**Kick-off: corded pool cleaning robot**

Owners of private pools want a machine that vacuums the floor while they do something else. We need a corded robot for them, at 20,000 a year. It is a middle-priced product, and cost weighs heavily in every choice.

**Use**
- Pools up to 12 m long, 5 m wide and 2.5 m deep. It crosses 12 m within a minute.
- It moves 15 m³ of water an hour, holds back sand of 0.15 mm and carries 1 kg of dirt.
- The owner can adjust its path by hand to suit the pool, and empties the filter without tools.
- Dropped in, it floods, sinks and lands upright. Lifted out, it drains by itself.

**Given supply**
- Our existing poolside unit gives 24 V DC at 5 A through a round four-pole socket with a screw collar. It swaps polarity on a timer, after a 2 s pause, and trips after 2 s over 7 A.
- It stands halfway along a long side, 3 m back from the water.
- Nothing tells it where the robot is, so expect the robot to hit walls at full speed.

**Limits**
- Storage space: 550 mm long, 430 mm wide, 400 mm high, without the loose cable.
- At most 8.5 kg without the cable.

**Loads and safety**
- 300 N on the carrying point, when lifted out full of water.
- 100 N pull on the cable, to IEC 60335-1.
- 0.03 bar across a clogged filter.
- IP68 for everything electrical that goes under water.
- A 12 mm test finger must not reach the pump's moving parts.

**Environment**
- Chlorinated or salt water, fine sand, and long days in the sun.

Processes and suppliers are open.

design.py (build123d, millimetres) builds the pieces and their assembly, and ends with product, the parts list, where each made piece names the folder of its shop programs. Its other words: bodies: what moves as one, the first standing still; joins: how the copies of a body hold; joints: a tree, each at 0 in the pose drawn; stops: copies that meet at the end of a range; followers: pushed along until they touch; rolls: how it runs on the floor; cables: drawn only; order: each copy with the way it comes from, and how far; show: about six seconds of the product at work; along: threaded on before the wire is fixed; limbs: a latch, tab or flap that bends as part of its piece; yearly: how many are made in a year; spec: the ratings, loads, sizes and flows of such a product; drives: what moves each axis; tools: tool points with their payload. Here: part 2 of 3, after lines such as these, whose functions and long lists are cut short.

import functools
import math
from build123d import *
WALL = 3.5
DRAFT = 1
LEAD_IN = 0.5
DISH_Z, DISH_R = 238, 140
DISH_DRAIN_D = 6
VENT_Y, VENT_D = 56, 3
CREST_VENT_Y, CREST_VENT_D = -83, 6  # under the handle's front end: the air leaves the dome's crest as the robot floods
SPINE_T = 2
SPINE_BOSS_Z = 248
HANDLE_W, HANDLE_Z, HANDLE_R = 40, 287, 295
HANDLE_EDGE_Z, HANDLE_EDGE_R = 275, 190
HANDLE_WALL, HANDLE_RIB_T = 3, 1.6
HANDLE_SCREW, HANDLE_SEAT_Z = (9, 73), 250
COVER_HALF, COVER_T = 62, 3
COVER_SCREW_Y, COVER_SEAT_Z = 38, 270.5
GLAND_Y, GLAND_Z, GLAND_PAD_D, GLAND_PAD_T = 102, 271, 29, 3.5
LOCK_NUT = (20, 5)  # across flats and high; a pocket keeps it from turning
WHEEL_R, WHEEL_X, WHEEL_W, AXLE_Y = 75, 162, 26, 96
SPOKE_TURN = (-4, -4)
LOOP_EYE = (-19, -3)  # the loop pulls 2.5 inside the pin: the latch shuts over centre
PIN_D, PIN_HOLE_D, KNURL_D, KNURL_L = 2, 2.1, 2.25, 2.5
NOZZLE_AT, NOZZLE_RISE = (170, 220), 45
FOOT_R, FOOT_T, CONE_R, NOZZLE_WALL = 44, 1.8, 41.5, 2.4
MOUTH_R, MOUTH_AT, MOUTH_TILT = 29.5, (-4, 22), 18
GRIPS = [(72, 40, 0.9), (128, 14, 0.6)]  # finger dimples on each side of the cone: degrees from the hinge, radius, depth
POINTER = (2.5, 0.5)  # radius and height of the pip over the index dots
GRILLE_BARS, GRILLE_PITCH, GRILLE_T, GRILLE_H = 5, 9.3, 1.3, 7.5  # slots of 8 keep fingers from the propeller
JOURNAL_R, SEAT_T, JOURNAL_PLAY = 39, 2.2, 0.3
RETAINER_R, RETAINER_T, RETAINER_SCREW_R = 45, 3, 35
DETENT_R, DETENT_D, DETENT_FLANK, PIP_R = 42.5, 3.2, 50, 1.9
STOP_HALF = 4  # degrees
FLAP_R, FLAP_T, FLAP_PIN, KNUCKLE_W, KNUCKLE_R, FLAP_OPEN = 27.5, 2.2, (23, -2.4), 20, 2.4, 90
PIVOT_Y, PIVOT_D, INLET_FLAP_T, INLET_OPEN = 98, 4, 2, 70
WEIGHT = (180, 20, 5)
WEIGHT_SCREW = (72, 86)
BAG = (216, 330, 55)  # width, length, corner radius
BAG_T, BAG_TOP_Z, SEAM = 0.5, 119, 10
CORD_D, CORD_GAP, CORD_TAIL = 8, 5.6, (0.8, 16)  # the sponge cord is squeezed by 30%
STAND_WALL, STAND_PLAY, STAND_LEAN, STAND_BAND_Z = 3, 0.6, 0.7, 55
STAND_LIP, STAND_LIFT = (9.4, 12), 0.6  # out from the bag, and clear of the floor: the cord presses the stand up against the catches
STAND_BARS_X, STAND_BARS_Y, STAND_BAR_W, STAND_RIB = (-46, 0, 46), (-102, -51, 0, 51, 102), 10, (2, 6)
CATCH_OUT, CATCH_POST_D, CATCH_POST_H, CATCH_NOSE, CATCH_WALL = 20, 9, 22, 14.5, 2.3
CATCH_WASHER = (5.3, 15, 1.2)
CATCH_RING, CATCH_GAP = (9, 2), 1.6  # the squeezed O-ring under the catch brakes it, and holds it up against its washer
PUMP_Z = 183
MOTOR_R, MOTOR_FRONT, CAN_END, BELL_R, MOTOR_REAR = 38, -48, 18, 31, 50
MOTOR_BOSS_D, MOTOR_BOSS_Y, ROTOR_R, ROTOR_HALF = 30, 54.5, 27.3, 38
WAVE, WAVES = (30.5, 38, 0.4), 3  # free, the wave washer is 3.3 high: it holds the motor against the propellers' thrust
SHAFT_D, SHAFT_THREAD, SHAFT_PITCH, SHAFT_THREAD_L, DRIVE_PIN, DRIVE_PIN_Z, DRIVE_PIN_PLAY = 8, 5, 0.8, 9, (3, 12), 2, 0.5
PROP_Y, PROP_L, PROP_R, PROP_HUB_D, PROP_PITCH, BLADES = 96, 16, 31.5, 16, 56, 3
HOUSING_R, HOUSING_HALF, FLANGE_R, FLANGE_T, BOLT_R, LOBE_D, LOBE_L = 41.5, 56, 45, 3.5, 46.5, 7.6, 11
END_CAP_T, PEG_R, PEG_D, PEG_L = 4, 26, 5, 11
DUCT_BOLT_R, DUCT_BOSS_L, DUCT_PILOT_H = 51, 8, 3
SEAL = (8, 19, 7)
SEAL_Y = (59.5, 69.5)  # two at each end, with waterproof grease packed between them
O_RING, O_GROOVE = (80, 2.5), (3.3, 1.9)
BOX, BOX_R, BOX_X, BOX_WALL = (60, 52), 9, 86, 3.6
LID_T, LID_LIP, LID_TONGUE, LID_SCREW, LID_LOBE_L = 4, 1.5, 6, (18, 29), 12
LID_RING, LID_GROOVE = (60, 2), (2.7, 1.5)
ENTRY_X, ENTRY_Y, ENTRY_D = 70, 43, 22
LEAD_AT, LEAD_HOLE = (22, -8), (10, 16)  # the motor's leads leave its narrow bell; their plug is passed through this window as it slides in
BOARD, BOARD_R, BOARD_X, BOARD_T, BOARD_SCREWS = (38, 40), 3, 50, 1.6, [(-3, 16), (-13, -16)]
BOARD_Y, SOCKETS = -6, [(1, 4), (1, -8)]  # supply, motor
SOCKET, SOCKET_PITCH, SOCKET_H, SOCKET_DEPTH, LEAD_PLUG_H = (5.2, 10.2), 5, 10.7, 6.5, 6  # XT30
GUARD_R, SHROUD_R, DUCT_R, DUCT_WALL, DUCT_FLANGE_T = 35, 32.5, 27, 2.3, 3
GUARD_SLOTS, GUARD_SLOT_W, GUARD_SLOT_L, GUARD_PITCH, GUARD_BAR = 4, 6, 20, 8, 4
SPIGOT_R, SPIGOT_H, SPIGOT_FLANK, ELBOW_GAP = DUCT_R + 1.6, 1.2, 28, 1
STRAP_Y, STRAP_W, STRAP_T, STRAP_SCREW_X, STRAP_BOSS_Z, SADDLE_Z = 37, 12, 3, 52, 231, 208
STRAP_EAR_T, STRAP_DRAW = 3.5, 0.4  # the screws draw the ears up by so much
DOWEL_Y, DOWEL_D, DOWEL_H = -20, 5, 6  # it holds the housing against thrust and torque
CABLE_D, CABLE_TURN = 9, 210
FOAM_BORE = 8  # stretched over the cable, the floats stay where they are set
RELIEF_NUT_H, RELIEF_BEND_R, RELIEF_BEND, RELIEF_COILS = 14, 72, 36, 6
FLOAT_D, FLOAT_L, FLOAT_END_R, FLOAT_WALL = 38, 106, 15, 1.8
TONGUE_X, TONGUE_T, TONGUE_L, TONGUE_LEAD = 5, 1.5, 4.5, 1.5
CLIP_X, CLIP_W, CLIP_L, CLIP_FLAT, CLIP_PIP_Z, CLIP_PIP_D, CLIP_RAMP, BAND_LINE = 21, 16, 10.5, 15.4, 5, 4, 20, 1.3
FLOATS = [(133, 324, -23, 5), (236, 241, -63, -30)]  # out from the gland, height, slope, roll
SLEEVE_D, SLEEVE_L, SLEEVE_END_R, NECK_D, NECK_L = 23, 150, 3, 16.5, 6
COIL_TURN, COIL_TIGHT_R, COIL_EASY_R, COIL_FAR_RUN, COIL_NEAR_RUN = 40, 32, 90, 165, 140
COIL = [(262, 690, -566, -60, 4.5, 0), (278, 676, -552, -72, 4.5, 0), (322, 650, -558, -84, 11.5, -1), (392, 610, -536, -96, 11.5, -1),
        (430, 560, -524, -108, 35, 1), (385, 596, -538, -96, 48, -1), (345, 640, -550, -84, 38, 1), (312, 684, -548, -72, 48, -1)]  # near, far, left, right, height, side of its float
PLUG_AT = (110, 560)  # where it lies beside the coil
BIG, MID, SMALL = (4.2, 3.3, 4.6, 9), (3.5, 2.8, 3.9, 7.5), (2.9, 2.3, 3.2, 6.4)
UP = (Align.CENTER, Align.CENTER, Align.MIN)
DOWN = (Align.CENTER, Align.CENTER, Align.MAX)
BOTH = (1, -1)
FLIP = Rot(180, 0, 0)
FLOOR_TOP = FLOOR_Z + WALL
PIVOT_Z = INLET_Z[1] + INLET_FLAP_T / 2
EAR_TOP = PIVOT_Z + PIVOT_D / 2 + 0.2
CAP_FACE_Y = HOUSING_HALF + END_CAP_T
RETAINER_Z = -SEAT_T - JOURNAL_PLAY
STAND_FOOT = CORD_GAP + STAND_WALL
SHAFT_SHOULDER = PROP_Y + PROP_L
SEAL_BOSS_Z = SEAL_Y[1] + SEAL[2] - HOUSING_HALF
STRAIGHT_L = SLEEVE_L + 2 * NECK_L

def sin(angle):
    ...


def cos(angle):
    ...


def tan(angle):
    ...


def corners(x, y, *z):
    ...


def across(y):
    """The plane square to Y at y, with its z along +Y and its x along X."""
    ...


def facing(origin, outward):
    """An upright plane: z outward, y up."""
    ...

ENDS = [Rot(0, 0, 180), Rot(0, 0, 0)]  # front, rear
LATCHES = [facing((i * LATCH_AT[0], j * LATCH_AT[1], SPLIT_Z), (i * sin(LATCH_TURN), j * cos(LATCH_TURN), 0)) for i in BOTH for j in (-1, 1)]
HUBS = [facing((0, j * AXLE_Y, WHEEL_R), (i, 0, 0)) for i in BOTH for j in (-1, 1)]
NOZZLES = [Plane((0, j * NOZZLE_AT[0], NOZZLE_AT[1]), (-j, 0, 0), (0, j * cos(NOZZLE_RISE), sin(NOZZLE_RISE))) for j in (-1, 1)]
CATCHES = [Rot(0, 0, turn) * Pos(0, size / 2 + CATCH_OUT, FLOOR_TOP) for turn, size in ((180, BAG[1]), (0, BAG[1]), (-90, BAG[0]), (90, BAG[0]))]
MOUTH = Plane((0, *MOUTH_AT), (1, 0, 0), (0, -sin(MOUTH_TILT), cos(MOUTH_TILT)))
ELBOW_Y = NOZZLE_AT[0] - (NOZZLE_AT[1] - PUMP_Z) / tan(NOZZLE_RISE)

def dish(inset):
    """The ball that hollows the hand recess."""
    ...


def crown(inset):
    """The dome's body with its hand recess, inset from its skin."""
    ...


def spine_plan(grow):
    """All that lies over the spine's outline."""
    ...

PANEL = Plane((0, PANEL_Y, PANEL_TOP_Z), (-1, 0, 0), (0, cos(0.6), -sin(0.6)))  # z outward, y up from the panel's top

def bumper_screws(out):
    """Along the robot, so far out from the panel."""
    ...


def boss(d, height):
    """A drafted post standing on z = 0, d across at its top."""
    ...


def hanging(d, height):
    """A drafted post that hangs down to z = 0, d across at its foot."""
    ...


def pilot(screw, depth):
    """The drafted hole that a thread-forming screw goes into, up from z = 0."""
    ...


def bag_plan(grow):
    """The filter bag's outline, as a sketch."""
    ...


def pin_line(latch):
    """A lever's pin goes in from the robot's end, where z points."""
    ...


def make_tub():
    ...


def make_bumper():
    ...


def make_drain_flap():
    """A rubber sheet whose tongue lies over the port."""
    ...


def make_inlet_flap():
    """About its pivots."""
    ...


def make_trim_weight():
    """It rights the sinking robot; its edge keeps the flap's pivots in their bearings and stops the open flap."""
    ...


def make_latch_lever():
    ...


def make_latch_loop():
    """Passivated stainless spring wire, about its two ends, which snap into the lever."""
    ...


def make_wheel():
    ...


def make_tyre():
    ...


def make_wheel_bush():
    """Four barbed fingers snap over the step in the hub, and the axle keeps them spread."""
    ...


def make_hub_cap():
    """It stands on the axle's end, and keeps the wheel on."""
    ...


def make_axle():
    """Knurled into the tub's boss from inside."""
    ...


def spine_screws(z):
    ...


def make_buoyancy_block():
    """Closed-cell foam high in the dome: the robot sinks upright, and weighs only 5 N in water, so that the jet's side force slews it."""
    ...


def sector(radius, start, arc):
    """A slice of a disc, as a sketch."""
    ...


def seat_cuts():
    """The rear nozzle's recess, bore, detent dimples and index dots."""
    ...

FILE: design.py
@functools.cache
def spine_as_moulded():
    with BuildPart() as spine:
        add(crown(0))
        add(spine_plan(0), mode=Mode.INTERSECT)
        with Locations((0, GLAND_Y, GLAND_Z - 12)):
            add(boss(GLAND_PAD_D, 12))
        with Locations((0, GLAND_Y, GLAND_Z)):
            add(hanging(GLAND_PAD_D + 1, 10), mode=Mode.SUBTRACT)
        with BuildPart(mode=Mode.SUBTRACT):
            add(crown(SPINE_T))
            with Locations([nozzle.offset(-SEAT_T) for nozzle in NOZZLES]):
                Cone(RETAINER_R + 0.5, RETAINER_R + 15, 11, align=UP, mode=Mode.SUBTRACT)
            with Locations((0, GLAND_Y, GLAND_Z - GLAND_PAD_T)):
                add(hanging(GLAND_PAD_D + 5, 15), mode=Mode.SUBTRACT)
            with Locations((0, GLAND_Y, GLAND_Z - GLAND_PAD_T - LOCK_NUT[1])):
                add(hanging(GLAND_PAD_D - 2, LOCK_NUT[1] + 1), mode=Mode.SUBTRACT)
            with BuildSketch(Plane.XY.offset(GLAND_Z - GLAND_PAD_T)):
                with Locations((0, GLAND_Y)):
                    RegularPolygon(LOCK_NUT[0] / 2 + 0.15, 6, major_radius=False, rotation=CABLE_TURN)
            extrude(amount=-12, taper=-DRAFT)
            with Locations(spine_screws(SPINE_BOSS_Z)):
                add(hanging(MID[3], 25), mode=Mode.SUBTRACT)
        with BuildPart(mode=Mode.SUBTRACT):
            with Locations(ENDS):
                add(seat_cuts())
            with Locations((0, GLAND_Y, GLAND_Z)):
                Cylinder(8.15, 10)  # for an M16 x 1.5 gland
            with Locations(spine_screws(SPINE_BOSS_Z)):
                add(pilot(MID, 11))
            with Locations(corners(*HANDLE_SCREW, HANDLE_SEAT_Z)):
                Cylinder(BIG[2] / 2, 15, align=UP)
            with Locations([(0, j * VENT_Y, DISH_Z) for j in BOTH]):
                Cylinder(VENT_D / 2, 20, align=UP)
            with Locations((0, CREST_VENT_Y, DISH_Z)):
                Cylinder(CREST_VENT_D / 2, 40, align=UP)
    return spine.part


def make_spine():
    with BuildPart() as spine:
        add(spine_as_moulded())
        with Locations((0, 0, DISH_Z)):
            Cylinder(DISH_DRAIN_D / 2, 20, mode=Mode.SUBTRACT)
    return spine.part


def under_handle(rise):
    """All that lies below the handle's lower edge, raised by rise."""
    return Pos(0, 0, HANDLE_EDGE_Z - HANDLE_EDGE_R) * Rot(0, 90, 0) * Solid.make_cylinder(HANDLE_EDGE_R + rise, 200, Plane.XY.offset(-100))


def handle_body(inset):
    half, top = HANDLE_W / 2 - 0.2 - inset, HANDLE_Z - inset
    foot = half + 28 * tan(DRAFT)
    with BuildPart() as bar:
        with BuildSketch(Plane.XZ) as section:
            with BuildLine():
                ThreePointArc((-half, top - 2), (0, top), (half, top - 2))
                Polyline((half, top - 2), (foot, top - 30), (-foot, top - 30), (-half, top - 2))
            make_face()
            fillet(section.vertices().group_by(Axis.Y)[-1], 7 - inset)
        bow = Axis((0, 0, HANDLE_Z - HANDLE_R), (1, 0, 0))
        add(revolve(axis=bow, revolution_arc=44, mode=Mode.PRIVATE).rotate(bow, -22))
    return bar.part


def make_handle():
    with BuildPart() as handle:
        add(handle_body(0))
        add(under_handle(0), mode=Mode.SUBTRACT)
        with BuildPart(mode=Mode.SUBTRACT):
            add(handle_body(HANDLE_WALL))
            with Locations([(0, j * COVER_SCREW_Y, COVER_SEAT_Z + 1.5) for j in BOTH]):  # the cover's bosses and two ribs
                add(hanging(SMALL[3], 20), mode=Mode.SUBTRACT)
            with BuildSketch(Plane.XY.offset(HANDLE_SEAT_Z + 10)):
                with Locations([(i * HANDLE_SCREW[0], 0) for i in BOTH]):
                    Rectangle(HANDLE_RIB_T, 2 * HANDLE_SCREW[1])
            extrude(amount=30, taper=-0.6, mode=Mode.SUBTRACT)
        with BuildPart():  # the feet stand on the spine
            with Locations(corners(*HANDLE_SCREW, HANDLE_SEAT_Z)):
                add(hanging(BIG[3] - 0.6, 35))
            with BuildSketch(Plane.XY.offset(HANDLE_SEAT_Z)):
                with Locations([(0, j * (COVER_HALF + 1.4)) for j in BOTH]):
                    Rectangle(HANDLE_W - 3, 1.6)
            extrude(amount=35, taper=-0.6)
            add(handle_body(HANDLE_WALL / 2), mode=Mode.INTERSECT)
        add(dish(0), mode=Mode.INTERSECT)
        with Locations((0, GLAND_Y, GLAND_Z)):
            Cylinder(GLAND_PAD_D / 2 + 0.5, 30, mode=Mode.SUBTRACT)
        with Locations(corners(*HANDLE_SCREW, HANDLE_SEAT_Z)):
            add(pilot(BIG, 24), mode=Mode.SUBTRACT)
        with Locations([(0, j * COVER_SCREW_Y, COVER_SEAT_Z) for j in BOTH]):
            add(pilot(SMALL, 11), mode=Mode.SUBTRACT)
    return handle.part


def make_handle_cover():
    """Closes the handle from below."""
    with BuildPart() as cover:
        with BuildSketch(Plane.XZ) as section:
            with Locations((0, HANDLE_EDGE_Z)):
                Rectangle(HANDLE_W - 0.4, COVER_T, align=(Align.CENTER, Align.MAX))
            fillet(section.vertices().group_by(Axis.Y)[0], COVER_T - 0.4)
        bow = Axis((0, 0, HANDLE_EDGE_Z - HANDLE_EDGE_R), (1, 0, 0))
        add(revolve(axis=bow, revolution_arc=44, mode=Mode.PRIVATE).rotate(bow, -22))
        with Locations((0, 0, HANDLE_EDGE_Z)):
            Box(2 * HANDLE_W, 2 * COVER_HALF, 60, mode=Mode.INTERSECT)
        with BuildPart():  # screw wells
            with Locations([(0, j * COVER_SCREW_Y, COVER_SEAT_Z - 6) for j in BOTH]):
                add(boss(SMALL[3] + 3, 7.5))
            add(under_handle(-1), mode=Mode.SUBTRACT)
        with Locations([(0, j * COVER_SCREW_Y, COVER_SEAT_Z) for j in BOTH]):
            Cylinder(3.1, 8, align=DOWN, mode=Mode.SUBTRACT)
            Cylinder(SMALL[2] / 2, 8, mode=Mode.SUBTRACT)
    return cover.part


def nozzle_cone(inset, beyond=0):
    with BuildPart() as cone:
        with BuildSketch(Plane.XY.offset(FOOT_T)):
            Circle(CONE_R - 1.3 * inset)
        with BuildSketch(MOUTH.offset(beyond)):
            Circle(MOUTH_R - 1.2 * inset)
        loft(ruled=True)
    return cone.part


def on_cone(turn):
    """The plane that touches the cone half way up, so many degrees round from the hinge."""
    foot = Vector(CONE_R * sin(turn), CONE_R * cos(turn), FOOT_T)
    mouth = MOUTH.from_local_coords((MOUTH_R * sin(turn), MOUTH_R * cos(turn), 0))
    return Plane((foot + mouth) / 2, z_dir=(mouth - foot).cross(Vector(cos(turn), -sin(turn), 0)))


def retainer_screws(z):
    return [Rot(0, 0, t) * Pos(0, RETAINER_SCREW_R, z) for t in (60, 180, 300)]


FLAP_AXIS = Plane(MOUTH.from_local_coords((0, *FLAP_PIN)), z_dir=(1, 0, 0))
NOTCH_DEPTH = 5.2


def hinge_notch():
    with BuildPart() as notch:
        with BuildSketch(MOUTH.offset(-NOTCH_DEPTH)):
            with Locations((0, MOUTH_R)):
                Rectangle(KNUCKLE_W + 0.5, 24)
        with BuildSketch(Pos(0, 0, 12) * MOUTH.offset(-NOTCH_DEPTH)):
            with Locations((0, MOUTH_R)):
                Rectangle(KNUCKLE_W + 0.9, 24)
        loft(ruled=True)
    return notch.part


def make_nozzle():
    with BuildPart() as nozzle:
        Cylinder(FOOT_R, FOOT_T, align=UP)
        add(nozzle_cone(0))
        for turn, radius, depth in GRIPS:
            with Locations([on_cone(i * turn).offset(radius - depth) for i in BOTH]):
                Sphere(radius, rotation=(90, 0, 0), mode=Mode.SUBTRACT)
        with Locations(on_cone(180).offset(POINTER[1] - POINTER[0])):
            Sphere(POINTER[0], rotation=(90, 0, 0))
        with BuildSketch():  # journal and stop
            Circle(JOURNAL_R)
            add(sector(JOURNAL_R + 2.2, 270 - STOP_HALF, 2 * STOP_HALF))
        extrude(amount=RETAINER_Z)
        chamfer(nozzle.faces().sort_by(Axis.Z)[0].edges(), LEAD_IN)
        with BuildPart(mode=Mode.SUBTRACT):
            add(nozzle_cone(NOZZLE_WALL, 0.2))
            with Locations((0, 0, FOOT_T)):
                Cylinder(JOURNAL_R, 10, align=DOWN)
            with Locations((0, 0, RETAINER_Z - 1)):
                Cone(JOURNAL_R - NOZZLE_WALL, JOURNAL_R - NOZZLE_WALL - 0.5, 40, align=UP, mode=Mode.INTERSECT)
            with Locations(retainer_screws(RETAINER_Z - 2)):
                add(hanging(SMALL[3], 30), mode=Mode.SUBTRACT)
        with Locations(retainer_screws(RETAINER_Z)):
            add(pilot(SMALL, 8), mode=Mode.SUBTRACT)
        add(hinge_notch(), mode=Mode.SUBTRACT)
        with Locations(FLAP_AXIS):
            Cylinder(PIN_D / 2, 2 * FOOT_R, mode=Mode.SUBTRACT)
    return nozzle.part


def make_outlet_flap():
    """On the mouth's plane. Its heel meets the floor of the notch when it is open."""
    v, w = FLAP_PIN
    heel = (NOTCH_DEPTH + w + (FLAP_T - w - 1.6) * cos(FLAP_OPEN)) / sin(FLAP_OPEN)
    with BuildPart() as flap:
        Cylinder(FLAP_R, FLAP_T, align=UP)
        fillet(flap.edges().sort_by(Axis.Z)[-1], 1.2)
        split(bisect_by=Plane.XZ.offset(KNUCKLE_R + 0.1 - v))
        with BuildSketch(Plane.YZ):
            with Locations(FLAP_PIN):
                Circle(KNUCKLE_R)
            Polygon((v - KNUCKLE_R, w), (v + KNUCKLE_R, w), (v + heel, FLAP_T - 1.6), (v + heel - 0.05, FLAP_T), (v - KNUCKLE_R - 1, FLAP_T), (v - KNUCKLE_R - 1, 0), align=None)
        extrude(amount=KNUCKLE_W / 2, both=True)
        with Locations(Plane((0, v, w), z_dir=(1, 0, 0))):
            Cylinder(PIN_HOLE_D / 2 + 0.05, KNUCKLE_W, mode=Mode.SUBTRACT)
    return flap.part


ARM_Y, ARM_X, ARM_SLOT = 37, (-18, 3.5), 1.8
PIP_Z = -SEAT_T + DETENT_D / 2 / tan(DETENT_FLANK) - PIP_R / sin(DETENT_FLANK)


def make_retainer():
    """Keeps the nozzle in its seat and carries the finger guard; the pip on its spring arm clicks into the detent dimples."""
    with BuildPart() as ring:
        with BuildSketch(Plane.XY.offset(RETAINER_Z)):
            Circle(RETAINER_R)
            with Locations((ARM_X[1] + ARM_SLOT, ARM_Y - ARM_SLOT)):
                for size in ((ARM_X[1] - ARM_X[0] + ARM_SLOT, ARM_SLOT), (ARM_SLOT, 12)):
                    Rectangle(*size, align=(Align.MAX, Align.MIN), mode=Mode.SUBTRACT)
            Circle(DUCT_R + 0.8, mode=Mode.SUBTRACT)
            with Locations(retainer_screws(0)):
                Circle(SMALL[2] / 2, mode=Mode.SUBTRACT)
        extrude(amount=-RETAINER_T)
        with BuildPart():
            with BuildSketch(Plane.XY.offset(RETAINER_Z - RETAINER_T)):
                with GridLocations(GRILLE_PITCH, 1, GRILLE_BARS, 1):
                    Rectangle(GRILLE_T, 2 * RETAINER_R)
            extrude(amount=GRILLE_H, taper=0.6)
            with BuildSketch(Plane.XY.offset(RETAINER_Z - RETAINER_T)):
                Rectangle(2 * RETAINER_R, GRILLE_T)
            extrude(amount=GRILLE_H, taper=0.6)
            with Locations((0, 0, RETAINER_Z - RETAINER_T)):
                Cone(DUCT_R + 3.5, DUCT_R + 2, GRILLE_H, align=UP, mode=Mode.INTERSECT)
        with BuildPart():
            with Locations((0, DETENT_R, PIP_Z)):
                Sphere(PIP_R)
            split(bisect_by=Plane.XY.offset(RETAINER_Z - 0.5))
    return ring.part


# ---------------------------------------------------------------- pump


def lobes():
    return [Rot(0, 0, t) * Pos(BOLT_R, 0) for t in range(0, 360, 90)]


def duct_ears():
    """Between the cap's own screws, so that the duct comes off without opening the motor."""
    return [Rot(0, 0, t) * Pos(DUCT_BOLT_R, 0) for t in (45, 225)]


def box_plan(inset):
    """The terminal box's outline, as a sketch."""
    with BuildSketch() as plan:
        RectangleRounded(BOX[0] - 2 * inset, BOX[1] - 2 * inset, BOX_R - inset)
    return plan.sketch


def lid_lobes(d):
    """Round the lid's screws, as a sketch."""
    with BuildSketch() as four:
        with Locations([Pos(y, z) * Rot(0, 0, math.copysign(90, z)) for y, z in corners(*LID_SCREW)]):
            Circle(d / 2)
            Polygon((0, d / 2), (-5, d / 2 + 0.1), (-5, -d / 2 - 0.1), (0, -d / 2), align=None)
    return four.sketch


def box_room(grow=0):
    """The inside of the terminal box, on the housing's side."""
    with BuildPart() as room:
        with BuildSketch(Plane.YZ.offset(BOX_X)):
            add(box_plan(BOX_WALL - grow))
        extrude(amount=25 - BOX_X, taper=0.6)
        Cylinder(HOUSING_R - grow, 2 * HOUSING_HALF, rotation=(90, 0, 180), mode=Mode.SUBTRACT)
    return room.part


def box_outline():
    """Its ends lean from the middle, for draft."""
    half, top = BOX[0] / 2, BOX[1] / 2
    with BuildSketch() as outline:
        side = [(half - 0.3, -top), (half + 0.1, 0), (half - 0.3, top)]
        Polygon(*side, *[(-y, -z) for y, z in side], align=None)
        fillet([v for v in outline.vertices() if abs(v.Y) > 1], BOX_R)
    return outline.sketch


def housing_bore():
    """It fits the motor in its middle."""
    fit = MOTOR_R + 0.15
    mouth = fit + HOUSING_HALF * tan(0.7)
    half = [(mouth, HOUSING_HALF - LEAD_IN), (mouth + LEAD_IN, HOUSING_HALF), (0, HOUSING_HALF)]
    with BuildPart() as bore:
        with BuildSketch():
            Polygon((fit, 0), *half, *[(r, -y) for r, y in half[::-1]], align=None)
        revolve(axis=Axis.Y)
    return bore.part


def entry_bore():
    """Cored at the tap's size for an M16 x 1.5 gland."""
    with BuildPart() as bore:
        with Locations(across(BOX[0] / 2 - BOX_WALL - 1)):
            with Locations((ENTRY_X, 0)):
                Cylinder(7.25, 40, align=UP)
    return bore.part


ENTRY_TAP = 9


def housing_as_moulded():
    with BuildPart() as housing:
        with BuildSketch():
            with BuildLine():
                edge = [(HOUSING_R, HOUSING_HALF - FLANGE_T - 1), (FLANGE_R, HOUSING_HALF - FLANGE_T + 0.5), (FLANGE_R, HOUSING_HALF), (0, HOUSING_HALF)]
                Polyline(*edge, *[(r, -y) for r, y in edge[::-1]], close=True)
            make_face()
        revolve(axis=Axis.Y)
        with BuildPart():
            with BuildSketch(across(HOUSING_HALF)):
                with Locations(lobes()):
                    Circle(LOBE_D / 2)
                    Polygon((0, LOBE_D / 2), (-6.5, LOBE_D / 2 + 0.1), (-6.5, -LOBE_D / 2 - 0.1), (0, -LOBE_D / 2), align=None)
            extrude(amount=-LOBE_L)
            mirror(about=Plane.XZ)
        extrude(Plane.YZ.offset(BOX_X) * box_outline(), amount=25 - BOX_X)
        extrude(Plane.YZ.offset(BOX_X) * lid_lobes(SMALL[3]), amount=LID_LOBE_L, dir=(-1, 0, 0))
        with Locations((0, DOWEL_Y, HOUSING_R - 1)):
            add(boss(DOWEL_D, DOWEL_H + 1))
        chamfer(housing.edges().filter_by(GeomType.CIRCLE).filter_by_position(Axis.Y, DOWEL_Y - 5, DOWEL_Y + 5).sort_by(Axis.Z)[-1], LEAD_IN)
        with BuildSketch(across(BOX[0] / 2 - 1)):
            with Locations((ENTRY_X, 0)):
                Circle(ENTRY_D / 2)
        extrude(amount=ENTRY_Y - BOX[0] / 2 + 1)
        with BuildPart(mode=Mode.SUBTRACT):
            add(box_room())
            with Locations([Plane((BOARD_X - 16, y, z), z_dir=(1, 0, 0)) for y, z in BOARD_SCREWS]):
                add(boss(SMALL[3], 16), mode=Mode.SUBTRACT)
        add([housing_bore(), entry_bore()], mode=Mode.SUBTRACT)
        add(lead_hole(), mode=Mode.SUBTRACT)
        with Locations([Plane((BOARD_X, y, z), z_dir=(-1, 0, 0)) for y, z in BOARD_SCREWS]):
            add(pilot(SMALL, 9), mode=Mode.SUBTRACT)
        with Locations([Plane((BOX_X, y, z), z_dir=(-1, 0, 0)) for y, z in corners(*LID_SCREW)]):
            add(pilot(SMALL, LID_LOBE_L - 1.5), mode=Mode.SUBTRACT)
        with Locations([end * across(HOUSING_HALF).location * lobe * FLIP for end in ENDS for lobe in lobes()]):
            add(pilot(MID, LOBE_L - 1), mode=Mode.SUBTRACT)
    return housing.part


def lead_hole():
    with BuildPart() as hole:
        with BuildSketch(Plane.YZ.offset(HOUSING_R + 1)):
            with Locations((LEAD_AT[0] - 2, LEAD_AT[1])):
                RectangleRounded(*LEAD_HOLE, 2)
        extrude(amount=-9, taper=DRAFT)
    return hole.part


def make_motor_housing():
    with BuildPart() as housing:
        add(housing_as_moulded())
        with Locations(across(ENTRY_Y)):
            with Locations((ENTRY_X, 0)):
                Hole(8, ENTRY_TAP)
    return housing.part


def make_box_lid():
    """Its tongue centres and stiffens it; the screws stand outside the O-ring."""
    with BuildPart() as lid:
        extrude(box_plan(-LID_LIP), amount=LID_T, taper=DRAFT)
        with Locations(corners(*LID_SCREW)):
            add(boss(SMALL[3] + 1, LID_T))
        extrude(box_plan(BOX_WALL + 0.2) - box_plan(BOX_WALL + 2.2), amount=-LID_TONGUE, taper=2)
        extrude(box_plan((BOX_WALL - LID_GROOVE[0]) / 2) - box_plan((BOX_WALL + LID_GROOVE[0]) / 2), amount=LID_GROOVE[1], mode=Mode.SUBTRACT)
        with Locations(corners(*LID_SCREW, LID_T)):
            Hole(SMALL[2] / 2)
    return lid.part


def end_cap(seat_d, draft=0):
    """On the housing's face, z outward. Only its O-ring's face seats: the motor lies between the rear cap and a wave washer."""
    depth = SEAL_BOSS_Z - SEAL_Y[0] + HOUSING_HALF
    with BuildPart() as cap:
        with BuildSketch():
            Circle(FLANGE_R)
            with Locations(lobes()):
                SlotCenterPoint((-4, 0), (0, 0), LOBE_D + 1)
                Circle(MID[2] / 2, mode=Mode.SUBTRACT)
            with Locations(duct_ears()):
                SlotCenterPoint((-5, 0), (0, 0), MID[3] + 2)
        extrude(amount=END_CAP_T, taper=DRAFT)
        with Locations([ear * Pos(0, 0, -DUCT_BOSS_L) for ear in duct_ears()]):
            add(hanging(MID[3], DUCT_BOSS_L))
        with Locations([ear * Pos(0, 0, END_CAP_T) * FLIP for ear in duct_ears()]):
            add(pilot(MID, END_CAP_T + DUCT_BOSS_L - 1), mode=Mode.SUBTRACT)
        # Outside: the seals' boss, and the pilot that centres the duct
        with Locations((0, 0, END_CAP_T)):
            add(boss(SEAL[1] + 6, SEAL_BOSS_Z - END_CAP_T))
        with BuildSketch(Plane.XZ):
            pilot_r, top = DUCT_RINGS[0][1] - 0.1, END_CAP_T + DUCT_PILOT_H
            Polygon((pilot_r - 2.4, END_CAP_T), (pilot_r, END_CAP_T), (pilot_r - 0.05, top - LEAD_IN), (pilot_r - LEAD_IN, top), (pilot_r - 2.3, top), align=None)
        revolve()
        # Inside: the outer ring centres the cap in the housing, the inner one the motor, and a peg clocks it and takes its torque
        for outer, inner, deep in ((MOTOR_R + 0.7, MOTOR_R - 2, 5), (WAVE[1] / 2, MOTOR_BOSS_D / 2 + 0.05, HOUSING_HALF - MOTOR_REAR)):
            with BuildSketch():
                Circle(outer)
                Circle(inner, mode=Mode.SUBTRACT)
            extrude(amount=-deep, taper=0.6)
        with Locations((0, -PEG_R, -PEG_L)):
            add(hanging(PEG_D, PEG_L))
        chamfer(cap.edges().sort_by(Axis.Z)[0], LEAD_IN)
        with BuildSketch():
            Circle((sum(O_RING) + O_GROOVE[0]) / 2)
            Circle((sum(O_RING) - O_GROOVE[0]) / 2, mode=Mode.SUBTRACT)
        extrude(amount=O_GROOVE[1], mode=Mode.SUBTRACT)
        Hole(SHAFT_D / 2 + 1.5)
        with BuildSketch(Plane.XY.offset(SEAL_BOSS_Z)):
            Circle(seat_d / 2)
        extrude(amount=-depth, taper=draft, mode=Mode.SUBTRACT)
    return cap.part


def make_end_cap():
    with BuildPart() as cap:
        add(end_cap(SEAL[1]))
        chamfer(cap.edges().filter_by(GeomType.CIRCLE).group_by(Axis.Z)[-1].sort_by(SortBy.RADIUS)[0], LEAD_IN)
    return cap.part


# At 2800 rpm one propeller takes 0.10 N m for 15 m3/h against 3.5 kPa, the idle one 0.11 to 0.16 behind its shut flap, and the seals 0.04: 0.30 at most
BLADE_SECTIONS = [(6, 11, 2.6), (14, 16, 2.2), (23, 16, 1.8), (PROP_R + 0.5, 12, 1.4)]  # radius, chord, thickness


def blade_planes():
    """A right-hand screw of one pitch."""
    return [Plane((r, 0, PROP_L / 2), (0, 2 * math.pi * r, PROP_PITCH), (1, 0, 0)) for r, _, _ in BLADE_SECTIONS]


def make_propeller():
    """A cross pin drives it. Its nut seats on the shaft's shoulder, and leaves the plastic unloaded."""
    with BuildPart() as blade:
        for plane, (_, chord, thick) in zip(blade_planes(), BLADE_SECTIONS):
            with BuildSketch(plane):
                SlotOverall(chord, thick)
        loft()
        Cylinder(PROP_R, PROP_L, align=UP, mode=Mode.INTERSECT)
    with BuildPart() as propeller:
        with BuildSketch(Plane.XY.offset(PROP_L / 2)):
            Circle(PROP_HUB_D / 2)
        extrude(amount=PROP_L / 2, both=True, taper=DRAFT)
        with PolarLocations(0, BLADES):
            add(blade.part)
        for way in BOTH:  # the bore fits in its middle
            with BuildSketch(Plane.XY.offset(PROP_L / 2 + way * PROP_L / 2)):
                Circle(SHAFT_D / 2 + 0.15)
            extrude(amount=-way * PROP_L / 2, taper=0.7, mode=Mode.SUBTRACT)
        with BuildPart(mode=Mode.SUBTRACT):  # the slot's closed ends keep the pin in the shaft
            with BuildSketch(Plane.YZ):
                with Locations((0, DRIVE_PIN_Z)):
                    Circle(DRIVE_PIN[0] / 2 + 0.02)
                Polygon(*[(i * (DRIVE_PIN[0] / 2 + wider), z) for i in BOTH for wider, z in ((LEAD_IN, 0), (0.04, LEAD_IN), (0.02, DRIVE_PIN_Z))[::i]], align=None)
            extrude(amount=PROP_HUB_D, both=True)
            with BuildSketch():
                Circle(DRIVE_PIN[1] / 2 + DRIVE_PIN_PLAY)
            extrude(amount=PROP_L, taper=DRAFT, mode=Mode.INTERSECT)
    return propeller.part


ELBOW_MITRE = Plane((0, ELBOW_Y, 0), (1, 0, 0), (0, cos(NOZZLE_RISE / 2), sin(NOZZLE_RISE / 2)))

DUCT_MOUTH = Plane((0, NOZZLE_AT[0], NOZZLE_AT[1] - PUMP_Z), (1, 0, 0), (0, cos(NOZZLE_RISE), sin(NOZZLE_RISE))).offset(RETAINER_Z - RETAINER_T - ELBOW_GAP)
ELBOW_L = (DUCT_MOUTH.origin - ELBOW_MITRE.origin).length
ELBOW_FOOT = Plane((0, 0, -ELBOW_L), (1, 0, 0), (0, sin(NOZZLE_RISE / 2), cos(NOZZLE_RISE / 2)))  # the mitre, as the elbow sees it
DUCT_RINGS = [(CAP_FACE_Y, GUARD_R + 0.5), (PROP_Y - 1, GUARD_R), (PROP_Y + 3, SHROUD_R + 0.2), (SHAFT_SHOULDER - 3, SHROUD_R),
              (SHAFT_SHOULDER + 7, DUCT_R + 0.2), (ELBOW_Y + 14, DUCT_R - 0.2)]  # place along the shaft, radius


def passage(rings, grow=0):
    """Guard and shroud as the water sees them, grown outward."""
    with BuildPart() as body:
        with BuildSketch():
            Polygon((0, rings[0][0]), *[(r + grow, y) for y, r in rings], (0, rings[-1][0]), align=None)
        revolve(axis=Axis.Y)
    return body.part


def spigot():
    """It centres the elbow for welding; on the mitre's plane."""
    with BuildPart() as step:
        for z in (0, SPIGOT_H):
            r = SPIGOT_R - z * tan(SPIGOT_FLANK)
            with BuildSketch(Plane.XY.offset(z)):
                Ellipse(r, r / cos(NOZZLE_RISE / 2))
        loft(ruled=True)
    return step.part


def make_duct():
    """The slotted guard that the pump draws through, and the propeller's shroud."""
    with BuildPart() as duct:
        add(passage(DUCT_RINGS, DUCT_WALL))
        with BuildSketch(across(CAP_FACE_Y)):
            Circle(GUARD_R + 6)
            with Locations(duct_ears()):
                SlotCenterPoint((-7, 0), (0, 0), MID[3] + 2)
                Circle(MID[2] / 2, mode=Mode.SUBTRACT)
        extrude(amount=DUCT_FLANGE_T)
        split(bisect_by=ELBOW_MITRE, keep=Keep.BOTTOM)
        add(ELBOW_MITRE * spigot())
        add(passage(DUCT_RINGS), mode=Mode.SUBTRACT)
        for turn in range(0, 360, 90):
            out = Vector(cos(turn), 0, sin(turn))
            with BuildSketch(Plane(out * (GUARD_R + 3), (0, 1, 0), -out)):
                with Locations((CAP_FACE_Y + DUCT_FLANGE_T + 1.3 + GUARD_SLOT_W / 2, 0)):
                    with GridLocations(GUARD_PITCH, GUARD_SLOT_L + GUARD_BAR, GUARD_SLOTS, 2, align=(Align.MIN, Align.CENTER)):
                        RectangleRounded(GUARD_SLOT_W, GUARD_SLOT_L, 2)
            extrude(amount=13, taper=0.6, mode=Mode.SUBTRACT)
    return duct.part


def elbow_body(grow):
    return Solid.make_cone(DUCT_R + grow - 14 * tan(DRAFT), DUCT_R + grow + ELBOW_L * tan(DRAFT), ELBOW_L + 14, Plane.XY.offset(-ELBOW_L - 14))


def make_elbow():
    """Leads from the duct's mitre, where it is welded on, up to the nozzle; z along the swivel axis."""
    with BuildPart() as elbow:
        add(elbow_body(DUCT_WALL))
        add(elbow_body(0), mode=Mode.SUBTRACT)
        split(bisect_by=ELBOW_FOOT)
        add(ELBOW_FOOT * spigot(), mode=Mode.SUBTRACT)
    return elbow.part


def make_motor_strap():
    top = STRAP_BOSS_Z - STRAP_DRAW - PUMP_Z
    with BuildPart() as strap:
        with BuildSketch(Plane.XZ):
            with Locations((0, top)):
                Rectangle(2 * STRAP_SCREW_X + 12, STRAP_EAR_T, align=(Align.CENTER, Align.MAX))
            for r, high, mode in ((HOUSING_R + STRAP_T, top, Mode.ADD), (HOUSING_R, top + 1, Mode.SUBTRACT)):
                Circle(r, mode=mode)
                Rectangle(2 * r, high, align=(Align.CENTER, Align.MIN), mode=mode)
        extrude(amount=STRAP_W / 2, both=True, taper=0.6)
        with Locations([(i * STRAP_SCREW_X, 0, top) for i in BOTH]):
            Cylinder(BIG[2] / 2, 10, mode=Mode.SUBTRACT)
    return strap.part


def make_board():
    """Joins the cable to the brush leads, with the suppressors across them."""
    with BuildPart() as board:
        with BuildSketch():
            RectangleRounded(*BOARD, BOARD_R)
            with Locations([(y - BOARD_Y, z) for y, z in BOARD_SCREWS]):
                Circle(SMALL[2] / 2, mode=Mode.SUBTRACT)
            with Locations([(y - BOARD_Y, z + j * SOCKET_PITCH / 2) for y, z in SOCKETS for j in BOTH]):
                Circle(0.9, mode=Mode.SUBTRACT)
        extrude(amount=BOARD_T)
    return board.part


def keyed(inset):
    """An XT30's outline, as a sketch: two bevels at one end key it."""
    with BuildSketch() as outline:
        Rectangle(SOCKET[0] - 2 * inset, SOCKET[1] - 2 * inset)
        chamfer(outline.vertices().group_by(Axis.Y)[-1], 1.3 - inset / 2)
    return outline.sketch


def poles(z):
    return [(0, j * SOCKET_PITCH / 2, z) for j in BOTH]


def make_socket():
    """XT30UPB-M: a shroud round two split pins."""
    with BuildPart() as socket:
        extrude(keyed(0), amount=SOCKET_H)
        extrude(Pos(0, 0, SOCKET_H) * keyed(0.6), amount=-SOCKET_DEPTH, mode=Mode.SUBTRACT)
        with Locations(poles(-3)):
            Cylinder(0.8, 3, align=UP)
        with Locations(poles(0)):
            Cylinder(1, SOCKET_H - 1, align=UP)
    return socket.part


def make_lead_plug():
    """XT30U-F, on its socket."""
    with BuildPart() as plug:
        extrude(Pos(0, 0, SOCKET_H) * keyed(0), amount=LEAD_PLUG_H)
        extrude(Pos(0, 0, SOCKET_H) * keyed(0.65), amount=0.3 - SOCKET_DEPTH)
        with Locations(poles(0)):
            Cylinder(1, SOCKET_H, align=UP, mode=Mode.SUBTRACT)
    return plug.part


CORE_D, CORE_Z, GLAND_THREAD, POTTING = 2.6, 2, 8, (12, 11)


def make_potting():
    """Epoxy in the gland's own cup, so that no water creeps in along the cores; cable and gland are changed as one."""
    with BuildPart() as plug:
        Cylinder(POTTING[0] / 2, POTTING[1], align=UP)
        with Locations([(0, j * CORE_Z) for j in BOTH]):
            Hole(CORE_D / 2 + 0.05)
    return plug.part


# ---------------------------------------------------------------- filter
# The bag lies inside its stand, so that the flow presses it on to the bars. The cord in its hem is shut in under the stand's foot, and seals on the floor.

STAND_ROOF_Z = BAG_TOP_Z + 2 * BAG_T + 0.1
BAG_HEM_Z, BAG_LAP = FLOOR_TOP + 1, BAG_T + 0.05


@functools.cache
def stand_body(grow):
    """The room in the stand, grown outward."""
    with BuildPart() as body:
        extrude(Pos(0, 0, STAND_ROOF_Z + grow) * bag_plan(STAND_PLAY + grow), amount=FLOOR_TOP + CORD_GAP - 1 - STAND_ROOF_Z - grow, taper=-STAND_LEAN)
        fillet(body.faces().sort_by(Axis.Z)[-1].edges(), 0.5 + grow)
    return body.part


def make_filter_stand():
    xs, ys = (-BAG[0], *STAND_BARS_X, BAG[0]), (-BAG[1], *STAND_BARS_Y, BAG[1])
    with BuildPart() as stand:
        extrude(Pos(0, 0, FLOOR_TOP + STAND_LIFT) * bag_plan(STAND_LIP[1]), amount=STAND_FOOT - STAND_LIFT, taper=DRAFT)
        chamfer(stand.edges().group_by(Axis.Z)[-1], 1.5)  # the catches ride up on it
        add(stand_body(STAND_WALL))
        add(stand_body(0), mode=Mode.SUBTRACT)
        extrude(Pos(0, 0, FLOOR_TOP) * bag_plan(STAND_LIP[0]), amount=CORD_GAP, taper=DRAFT, mode=Mode.SUBTRACT)
        with BuildSketch(Plane.XY.offset(STAND_BAND_Z)):
            for x0, x1 in zip(xs, xs[1:]):
                for y0, y1 in zip(ys, ys[1:]):
                    with Locations(((x0 + x1) / 2, (y0 + y1) / 2)):
                        RectangleRounded(x1 - x0 - STAND_BAR_W, y1 - y0 - STAND_BAR_W, 4)
        extrude(amount=BAG_TOP_Z, taper=-0.6, mode=Mode.SUBTRACT)
        with BuildSketch(Plane.XY.offset(STAND_ROOF_Z + STAND_WALL - 0.5)):  # ribs keep the roof flat over a clogged bag
            with Locations([(0, y) for y in STAND_BARS_Y]):
                SlotOverall(BAG[0], STAND_RIB[0])
        extrude(amount=STAND_RIB[1] + 0.5, taper=DRAFT)
        with Locations((0, 0, STAND_ROOF_Z + STAND_WALL)):  # the sprue's pad
            add(boss(5.2, STAND_RIB[1]))
    return stand.part


def make_filter_bag():
    """The bag's wall: a strip of 100 micron polyester filter cloth, closed by a lapped seam."""
    x, y = (BAG[0] - BAG_T) / 2, (BAG[1] - BAG_T) / 2
    with BuildPart() as wall:
        with BuildLine(Plane.XY.offset(BAG_HEM_Z)) as path:
            FilletPolyline((x, -SEAM / 2), (x, y), (-x, y), (-x, -y), (x - BAG_LAP, -y), (x - BAG_LAP, SEAM / 2), radius=BAG[2] - BAG_T / 2)
        with BuildSketch(facing((x, -SEAM / 2, BAG_HEM_Z), (0, 1, 0))):
            Rectangle(BAG_T, BAG_TOP_Z - BAG_HEM_Z, align=(Align.CENTER, Align.MIN))
        sweep(path=path.wire())
    return wall.part


def make_bag_roof():
    with BuildPart() as roof:
        extrude(Pos(0, 0, BAG_TOP_Z) * bag_plan(0), amount=BAG_T)
    return roof.part


def make_bag_binding():
    """Tape, folded over the seam of wall and roof and sewn through both."""
    with BuildPart() as tape:
        top = Pos(0, 0, BAG_TOP_Z + 2 * BAG_T)
        extrude(top * (bag_plan(BAG_T) - bag_plan(0)), amount=-SEAM - 2 * BAG_T)
        extrude(top * (bag_plan(0) - bag_plan(-SEAM)), amount=-BAG_T)
    return tape.part


def make_cord_ring():
    """Sponge piping; its flange is sewn to the bag's hem all round."""
    with BuildPart() as ring:
        middle = Pos(0, 0, FLOOR_TOP + CORD_GAP / 2)
        path = (middle * bag_plan(CORD_D / 2 + 0.3)).wire()
        with BuildSketch(Plane(path @ 0, z_dir=path % 0)):
            Circle(CORD_D / 2)
        sweep(path=path)
        extrude(middle * Pos(0, 0, -1) * (bag_plan(CORD_TAIL[0]) - bag_plan(0)), amount=CORD_TAIL[1])
    return ring.part


def make_filter_catch():
    """A turn-button round its post, drawn from the floor; its nose holds the stand's foot down on the cord."""
    hub = CATCH_POST_D + 2 * CATCH_WALL + 0.3
    with BuildPart() as catch:
        with BuildSketch(Plane.XY.offset(STAND_FOOT - 1)):
            with Locations((0, 2.5 - CATCH_NOSE / 2)):
                SlotOverall(CATCH_NOSE + 5, 10, rotation=90)
        extrude(amount=4, taper=2)
        with BuildSketch(Plane.XY.offset(STAND_FOOT - 2)):
            SlotOverall(2 * CATCH_NOSE - 2, 2.6, rotation=90)
        extrude(amount=CATCH_POST_H - STAND_FOOT + 1, taper=DRAFT)
        split(bisect_by=Plane.XY.offset(STAND_FOOT))
        with BuildSketch(Plane.XZ):
            Polygon((0, CATCH_GAP), (hub / 2, CATCH_GAP), (hub / 2 + 0.15, STAND_FOOT), (hub / 2, CATCH_POST_H), (0, CATCH_POST_H), align=None)
        revolve()
        add(boss(CATCH_POST_D + 0.3, CATCH_POST_H), mode=Mode.SUBTRACT)
    return catch.part


# ---------------------------------------------------------------- floats


def capsule(inset):
    with BuildPart() as body:
        Cylinder(FLOAT_D / 2 - inset, FLOAT_L - 2 * inset, rotation=(0, 90, 0))
        fillet(body.edges().filter_by(GeomType.CIRCLE), FLOAT_END_R - inset)
    return body.part


def clip_places():
    return [(i * CLIP_X, 0) for i in BOTH]


def make_float_half():
    """Two clips on one side reach over the other half, and snap on to its pips."""
    with BuildPart() as half:
        add(capsule(0))
        with Locations([Plane.YZ.offset(x + i * (CLIP_W + BAND_LINE) / 2) for x, _ in clip_places() for i in BOTH]):
            Torus(FLOAT_D / 2 + 0.2, BAND_LINE / 2, mode=Mode.SUBTRACT)
        with BuildPart(mode=Mode.SUBTRACT):
            add(capsule(FLOAT_WALL))
            with BuildSketch(Plane.XY.offset(-1)):  # the wall steps in behind the clips and their seats
                with Locations([(x, y) for x, _ in clip_places() for y in (FLOAT_WALL - CLIP_FLAT - 5, CLIP_FLAT + 4.9)]):
                    Rectangle(CLIP_W + 4, 10)
            extrude(amount=FLOAT_D / 2, taper=-DRAFT, mode=Mode.SUBTRACT)
        split(bisect_by=Plane.XY)
        with BuildSketch():
            with Locations([(x, -CLIP_FLAT - 5) for x, _ in clip_places()]):
                Rectangle(CLIP_W + 0.8, 10)
        extrude(amount=FLOAT_D / 2, taper=-0.6, mode=Mode.SUBTRACT)
        with BuildPart():
            with Locations([Plane((x, -CLIP_FLAT + 0.2, CLIP_PIP_Z), z_dir=(0, -1, 0)) for x, _ in clip_places()]):
                Cone(CLIP_PIP_D / 2, CLIP_PIP_D / 2 - 0.3, 1, align=UP)
            split(bisect_by=Plane((0, -CLIP_FLAT - 0.05, CLIP_PIP_Z - CLIP_PIP_D / 2), z_dir=(0, cos(CLIP_RAMP), sin(CLIP_RAMP))))
        with BuildPart():
            with BuildSketch():
                with Locations([(x, CLIP_FLAT + 0.1 + 5) for x, _ in clip_places()]):
                    Rectangle(CLIP_W, 10)
            extrude(amount=1.2 - CLIP_L, taper=0.6)
            add(capsule(0), mode=Mode.INTERSECT)
            with Locations([Plane((x, CLIP_FLAT - 1, -CLIP_PIP_Z), z_dir=(0, 1, 0)) for x, _ in clip_places()]):
                Cylinder(CLIP_PIP_D / 2 + 0.1, 8, align=UP, mode=Mode.SUBTRACT)
        with BuildPart():  # two tongues lead in behind the other half's wall before the clips ride, and keep these on their pips
            wall, root = FLOAT_D / 2 - FLOAT_WALL, 10.5
            tip = wall - TONGUE_LEAD
            with BuildSketch(Plane.XY.offset(root)):
                with Locations([(i * TONGUE_X, wall) for i in BOTH]):
                    Rectangle(TONGUE_T, 10)
            extrude(amount=-root - TONGUE_L, taper=0.6)
            with BuildSketch(Plane.YZ):
                Polygon((tip - 1, -TONGUE_L), (tip, -TONGUE_L), (wall - 0.15, -0.8), (wall - 0.1, 0), (wall + 0.8, 0), (wall, 6), (tip - 1.3, root), align=None)
            extrude(amount=2 * TONGUE_X, both=True, mode=Mode.INTERSECT)
        Cylinder(CABLE_D / 2, FLOAT_L + 2, rotation=(0, 90, 0), mode=Mode.SUBTRACT)
    return half.part


FLOAT_CORE = (2 * (CLIP_FLAT - FLOAT_WALL) - 1, FLOAT_L - 20)


def make_float_core():
    """Closed-cell foam inside a clamshell."""
    with BuildPart() as core:
        with BuildSketch(Plane.YZ):
            Circle(FLOAT_CORE[0] / 2)
            Circle(FOAM_BORE / 2, mode=Mode.SUBTRACT)
        extrude(amount=FLOAT_CORE[1] / 2, both=True)
    return core.part


def sleeve_bore():
    """It grips the cable in the middle."""
    with BuildPart() as bore:
        with Locations([Plane((0, 0, 0), z_dir=(i, 0, 0)) for i in BOTH]):
            Cone(FOAM_BORE / 2, FOAM_BORE / 2 + 0.75, SLEEVE_L / 2 + NECK_L, align=UP)
    return bore.part


def make_sleeve_float():
    with BuildPart() as sleeve:
        Cylinder(SLEEVE_D / 2, SLEEVE_L, rotation=(0, 90, 0))
        fillet(sleeve.edges().filter_by(GeomType.CIRCLE), SLEEVE_END_R)
        Cylinder(NECK_D / 2, SLEEVE_L + 2 * NECK_L, rotation=(0, 90, 0))
        add(sleeve_bore(), mode=Mode.SUBTRACT)
    return sleeve.part


# ---------------------------------------------------------------- bought parts


def make_tapping_screw(d, length):
    head, high = 1.9 * d, 0.83 * d
    with BuildPart() as screw:
        with BuildSketch(Plane.XZ):
            Polygon((0, -length), (0.1 * d, -length), (d / 2, 0.8 * d - length), (d / 2, 0), (head / 2, 0), (head / 2, 0.55 * high), (0.33 * head, high), (0, high), align=None)
        revolve()
        with BuildSketch(Plane.XY.offset(high)):
            Rectangle(0.55 * head, 0.2 * d)
            Rectangle(0.2 * d, 0.55 * head)
        extrude(amount=-0.5 * high, mode=Mode.SUBTRACT)
    return screw.part


def make_hub_screw():
    """ISO 7045 M4 x 12, with a nylon locking patch."""
    with BuildPart() as screw:
        Cylinder(4, 3.1, align=UP)
        fillet(screw.edges().sort_by(Axis.Z)[-1], 1.7)
        Cylinder(2, 12, align=DOWN)
        with BuildSketch(Plane.XY.offset(3.1)):
            Rectangle(4.2, 0.9)
            Rectangle(0.9, 4.2)
        extrude(amount=-1.8, mode=Mode.SUBTRACT)
    return screw.part


def make_ring(bore, outer, high):
    """A washer."""
    with BuildPart() as ring:
        Cylinder(outer / 2, high, align=UP)
        Hole(bore / 2)
    return ring.part


def make_nut(d, flats, high, collar=0):
    with BuildPart() as nut:
        with BuildSketch():
            RegularPolygon(flats / 2, 6, major_radius=False)
        extrude(amount=high)
        if collar:
            Cylinder(flats / 2 - 0.3, high + collar, align=UP)
        Hole(d / 2)
    return nut.part


def make_pin(length):
    """Its knurled end goes in last, and cuts into the plastic."""
    with BuildPart() as pin:
        Cylinder(PIN_D / 2, length, align=UP)
        chamfer(pin.edges().sort_by(Axis.Z)[0], 0.2)
        with BuildSketch(Plane.XY.offset(length)):
            with PolarLocations(KNURL_D / 2 - 0.24, 12):
                RegularPolygon(0.24, 4)
        extrude(amount=-KNURL_L)
    return pin.part


def make_o_ring(bore, cord):
    with BuildPart() as ring:
        Torus((bore + cord) / 2, cord / 2)
    return ring.part


def make_lid_ring():
    """As it lies in the lid's groove."""
    with BuildPart() as ring:
        path = box_plan(BOX_WALL / 2).wire()
        with BuildSketch(Plane(path @ 0, z_dir=path % 0)):
            Circle(LID_RING[1] / 2)
        sweep(path=path)
    return ring.part


def make_shaft_seal():
    bore, outer, high = SEAL
    with BuildPart() as seal:
        with BuildSketch(Plane.XZ):
            Polygon((bore / 2, 0), (outer / 2, 0), (outer / 2, high), (outer / 2 - 1.5, high), (outer / 2 - 1.5, 2), (bore / 2 + 2, 2), (bore / 2 + 2, high - 1), (bore / 2, high - 1),
                    (bore / 2, high - 2), (bore / 2 + 0.8, 2.5), (bore / 2, 1), align=None)
        revolve()
    return seal.part


def make_motor_stator():
    """The finished motor's body, along z: can with magnets, front shield, brush bell with its leads' grommet, and two bearing bosses."""
    # Bearings, brushes and the thermal cut-out on the brush card are left undrawn
    with BuildPart() as stator:
        with BuildSketch(Plane.XZ):
            boss_r, bore = MOTOR_BOSS_D / 2, SHAFT_D / 2 + 0.02
            Polygon((bore, -MOTOR_BOSS_Y), (boss_r - LEAD_IN, -MOTOR_BOSS_Y), (boss_r, LEAD_IN - MOTOR_BOSS_Y), (boss_r, MOTOR_FRONT), (MOTOR_R, MOTOR_FRONT),
                    (MOTOR_R, CAN_END - 1), (MOTOR_R - 1, CAN_END), (BELL_R, CAN_END), (BELL_R, MOTOR_REAR), (boss_r, MOTOR_REAR), (boss_r, MOTOR_BOSS_Y - LEAD_IN),
                    (boss_r - LEAD_IN, MOTOR_BOSS_Y), (bore, MOTOR_BOSS_Y), align=None)
        revolve()
        Cylinder(ROTOR_R + 0.7, 2 * ROTOR_HALF + 1, mode=Mode.SUBTRACT)
        with Locations([Plane((0, -PEG_R, j * (HOUSING_HALF - PEG_L - 1.5)), z_dir=(0, 0, j)) for j in BOTH]):
            Cylinder(PEG_D / 2 + 0.2, PEG_L, align=UP, mode=Mode.SUBTRACT)
        with BuildSketch(Plane.YZ.offset(BELL_R)):
            with Locations((-LEAD_AT[1], LEAD_AT[0])):
                SlotOverall(SOCKET_PITCH + 5, 5)
        extrude(amount=-2.8)
    return stator.part


def make_motor_armature():
    """Wound and balanced on its shaft by the motor's maker; each end has a cross hole and an M5 stud."""
    with BuildPart() as armature:
        Cylinder(ROTOR_R, 2 * ROTOR_HALF)
        for d, end in ((SHAFT_D, SHAFT_SHOULDER), (SHAFT_THREAD, SHAFT_SHOULDER + SHAFT_THREAD_L)):
            step = Cylinder(d / 2, 2 * end, mode=Mode.PRIVATE)
            add(step.chamfer(LEAD_IN, None, step.edges().filter_by(GeomType.CIRCLE)))
        with Locations([(0, 0, j * (PROP_Y + DRIVE_PIN_Z)) for j in BOTH]):
            Cylinder(DRIVE_PIN[0] / 2, SHAFT_D + 1, rotation=(0, 90, 0), mode=Mode.SUBTRACT)
    return armature.part


def make_drive_pin():
    with BuildPart() as pin:
        Cylinder(DRIVE_PIN[0] / 2, DRIVE_PIN[1], align=UP)
        chamfer(pin.edges().filter_by(GeomType.CIRCLE), 0.3)
    return pin.part


def make_wave_washer():
    """As it sits between the motor and the front cap, a tenth into each."""
    bore, outer, thick = WAVE
    gap = MOTOR_REAR + MOTOR_FRONT
    swing = (gap - thick) / 2 + 0.1
    with BuildPart() as washer:
        rims = [Edge.make_spline([(d / 2 * cos(t), d / 2 * sin(t), (gap - thick) / 2 + swing * cos(WAVES * t)) for t in range(0, 360, 9)], periodic=True) for d in (bore, outer)]
        extrude(Face.make_surface_from_curves(*rims), amount=thick, dir=(0, 0, 1))
    return washer.part


def make_gland():
    """M16 x 1.5, with a cup for the potting."""
    # Its sealing rings and jaws are left out
    with BuildPart() as gland:
        Cylinder(8, GLAND_THREAD, align=DOWN)
        with BuildSketch():
            RegularPolygon(9.5, 6, major_radius=False)
        extrude(amount=3.5)
        Cylinder(7.6, 6, align=UP)
        with Locations((0, 0, 5.5)):
            Cylinder(10.6, 19.5, align=UP)
        fillet(gland.edges().sort_by(Axis.Z)[-1], 3)
        Hole(CABLE_D / 2)
        with Locations((0, 0, -GLAND_THREAD)):
            Cylinder(POTTING[0] / 2, POTTING[1], align=UP, mode=Mode.SUBTRACT)
    return gland.part


RELIEF_THREAD = 10


def relief_way(angle):
    """The plane square to the cable, so many degrees along the strain relief's bend."""
    return Plane((RELIEF_BEND_R * (1 - cos(angle)), 0, RELIEF_NUT_H + RELIEF_BEND_R * sin(angle)), (cos(angle), 0, -sin(angle)), (sin(angle), 0, cos(angle)))


def make_strain_relief():
    """Spiral gland M16 x 1.5, bent as the cable draws it."""
    # The jaws that clamp the cable are left out
    with BuildPart() as relief:
        Cylinder(8, RELIEF_THREAD, align=DOWN)
        with BuildSketch():
            RegularPolygon(10.5, 6, major_radius=False)
        extrude(amount=6)
        with Locations((0, 0, 6)):
            Cone(10.4, 9.8, RELIEF_NUT_H - 6, align=UP)
        with Locations((0, 0, RELIEF_NUT_H)):
            Hole(CABLE_D / 2 + 0.1)
        steps = 12 * RELIEF_COILS
        with BuildLine() as spiral:
            Spline(*[relief_way(-1.5 + (RELIEF_BEND + 3) * k / steps).from_local_coords((r * cos(30 * k), r * sin(30 * k), 0)) for k in range(steps + 1) for r in [7.6 - 1.2 * k / steps]])
        with BuildSketch(Plane(spiral.line @ 0, z_dir=spiral.line % 0)):
            Circle(1.6)
        sweep(path=spiral.line, is_frenet=True)
        with Locations(relief_way(RELIEF_BEND)):
            Cylinder(8.6, 9, align=UP)
            Cylinder(CABLE_D / 2 + 0.1, 9, align=UP, mode=Mode.SUBTRACT)
    return relief.part


PLUG_D, PLUG_SLEEVE, PLUG_SADDLE, PLUG_POLE_R = 24, (12, 28), (28, 8), 3.5
PLUG_STEPS = [(PLUG_SLEEVE[0], PLUG_SLEEVE[1] + PLUG_SADDLE[1]), (21, 11), (19, 5), (23, 11), (19, 2), (PLUG_D, 13), (17, 5)]  # diameter and length
PLUG_L = sum(length for _, length in PLUG_STEPS)


def make_plug():
    """Round four-pole plug, along z from its cable end: sleeve, two-screw saddle clamp, back nut, body, coupling nut and keyed insert."""
    with BuildPart() as plug:
        z = 0
        for d, length in PLUG_STEPS:
            with BuildSketch(Plane.XY.offset(z)):
                Circle(d / 2)
                if d > 22:  # the two rings that the fingers turn are fluted
                    with PolarLocations(d / 2 + 0.3, 18, start_angle=10):
                        Circle(0.8, mode=Mode.SUBTRACT)
            extrude(amount=length)
            z += length
        with BuildSketch(Plane.XY.offset(PLUG_SLEEVE[1])):
            Circle(9)
            RectangleRounded(9, PLUG_SADDLE[0], 1.5)
        extrude(amount=PLUG_SADDLE[1])
        with Locations([Plane((-4.5, j * (PLUG_SADDLE[0] / 2 - 3.2), PLUG_SLEEVE[1] + PLUG_SADDLE[1] / 2), z_dir=(-1, 0, 0)) for j in BOTH]):
            Cylinder(2.6, 2, align=UP)
            with Locations((0, 0, 2)):
                Box(0.8, 6, 2, mode=Mode.SUBTRACT)
        with Locations((0, 0, PLUG_L)):
            with PolarLocations(PLUG_POLE_R, 4, start_angle=45):
                Hole(1, 10)
            with Locations((-8.5, 0)):
                Box(2.4, 2.4, 10, mode=Mode.SUBTRACT)
    return plug.part


# ---------------------------------------------------------------- where things lie

PUMP = Pos(0, 0, PUMP_Z)
PUMP_ENDS = [PUMP * end * across(0).location for end in ENDS]  # z outward along the shaft
LIDWARD = Plane.YZ.location  # z out of the terminal box
CABLE_WAY = Vector(cos(CABLE_TURN), sin(CABLE_TURN), 0)
RELIEF = Pos(0, GLAND_Y, GLAND_Z) * Rot(0, 0, CABLE_TURN)
COIL_PLANE = Plane.XY.rotated((0, 0, COIL_TURN))
FLOAT_PLACES = [Pos(Vector(0, GLAND_Y, z) + CABLE_WAY * out) * Rot(0, 0, CABLE_TURN) * Rot(0, -slope, 0) * Rot(roll, 0, 0) for out, z, slope, roll in FLOATS]
SLEEVE_PLACES = [COIL_PLANE.location * Pos(*((left + COIL_TIGHT_R + STRAIGHT_L / 2, near) if side < 0 else (left + COIL_FAR_RUN + STRAIGHT_L / 2, far)), z)
                 for near, far, left, _, z, side in COIL if side]
PLUG = COIL_PLANE.location * Pos(*PLUG_AT, PLUG_D / 2) * Rot(0, 90, 0)
FLAP_PIN_L, LEVER_PIN_L = 36, 26
HANDLE_FOOT_SCREWS = corners(*HANDLE_SCREW, HANDLE_SEAT_Z)


if __name__ == "__main__":
    bumper, drain_flap, inlet_flap, weight, catch = make_bumper(), make_drain_flap(), make_inlet_flap(), make_trim_weight(), make_filter_catch()
    lever, loop, lever_pin, flap_pin = make_latch_lever(), make_latch_loop(), make_pin(LEVER_PIN_L), make_pin(FLAP_PIN_L)
    axle, wheel, tyre, bush, cap, hub_screw = make_axle(), make_wheel(), make_tyre(), make_wheel_bush(), make_hub_cap(), make_hub_screw()
    nozzle, flap, retainer = make_nozzle(), make_outlet_flap(), make_retainer()
    cap_plate, o_ring, seal, propeller = make_end_cap(), make_o_ring(*O_RING), make_shaft_seal(), make_propeller()
    duct, elbow, strap = make_duct(), make_elbow(), make_motor_strap()
    prop_washer, prop_nut, catch_ring, catch_washer = make_ring(5.3, 10, 1), make_nut(5, 8, 4.7, 1.5), make_o_ring(*CATCH_RING), make_ring(*CATCH_WASHER)
    float_half, float_core, sleeve = make_float_half(), make_float_core(), make_sleeve_float()
    big_16, big_19, mid_13, mid_16 = (make_tapping_screw(*size) for size in ((BIG[0], 16), (BIG[0], 19), (MID[0], 13), (MID[0], 16)))
    small_9, small_13 = make_tapping_screw(SMALL[0], 9.5), make_tapping_screw(SMALL[0], 13)
    socket, lead_plug, block, drive_pin = make_socket(), make_lead_plug(), make_buoyancy_block(), make_drive_pin()
    wheels = [hub.location * Pos(0, 0, WHEEL_X) * Rot(0, 0, turn) for hub, turn in zip(HUBS, 2 * SPOKE_TURN)]
    shaft = PUMP_ENDS[1]
    assembly = Compound(children=[
        make_tub(),  # Tub-1
        *[end * PANEL.location * drain_flap for end in ENDS],  # Drain flap
        *[end * bumper for end in ENDS],  # Bumper
        *[end * at * FLIP * mid_13 for end in ENDS for at in bumper_screws(-WALL - 0.05)],  # Bumper screw
        *[end * Pos(0, PIVOT_Y, PIVOT_Z) * inlet_flap for end in ENDS],  # Inlet flap
        *[end * Pos(0, 0, EAR_TOP) * weight for end in ENDS],  # Trim weight
        *[Pos(*at) * big_16 for at in corners(*WEIGHT_SCREW, EAR_TOP + WEIGHT[2])],  # Weight screw
        *[post * catch for post in CATCHES],  # Filter catch
        *[post * Pos(0, 0, CATCH_GAP / 2) * catch_ring for post in CATCHES],  # Catch ring
        *[post * Pos(0, 0, CATCH_POST_H) * catch_washer for post in CATCHES],  # Catch washer
        *[post * Pos(0, 0, CATCH_POST_H + CATCH_WASHER[2]) * big_16 for post in CATCHES],  # Catch screw
        make_filter_stand(),  # Filter stand-1
        make_filter_bag(),  # Filter bag-1
        make_bag_roof(),  # Bag roof-1
        make_bag_binding(),  # Bag binding-1
        make_cord_ring(),  # Cord ring-1
        *[latch.location * lever for latch in LATCHES],  # Latch lever
        *[pin_line(latch).location * Pos(0, 0, -LEVER_PIN_L / 2) * lever_pin for latch in LATCHES],  # Lever pin
        *[latch.location * Pos(0, *LOOP_EYE) * loop for latch in LATCHES],  # Latch loop
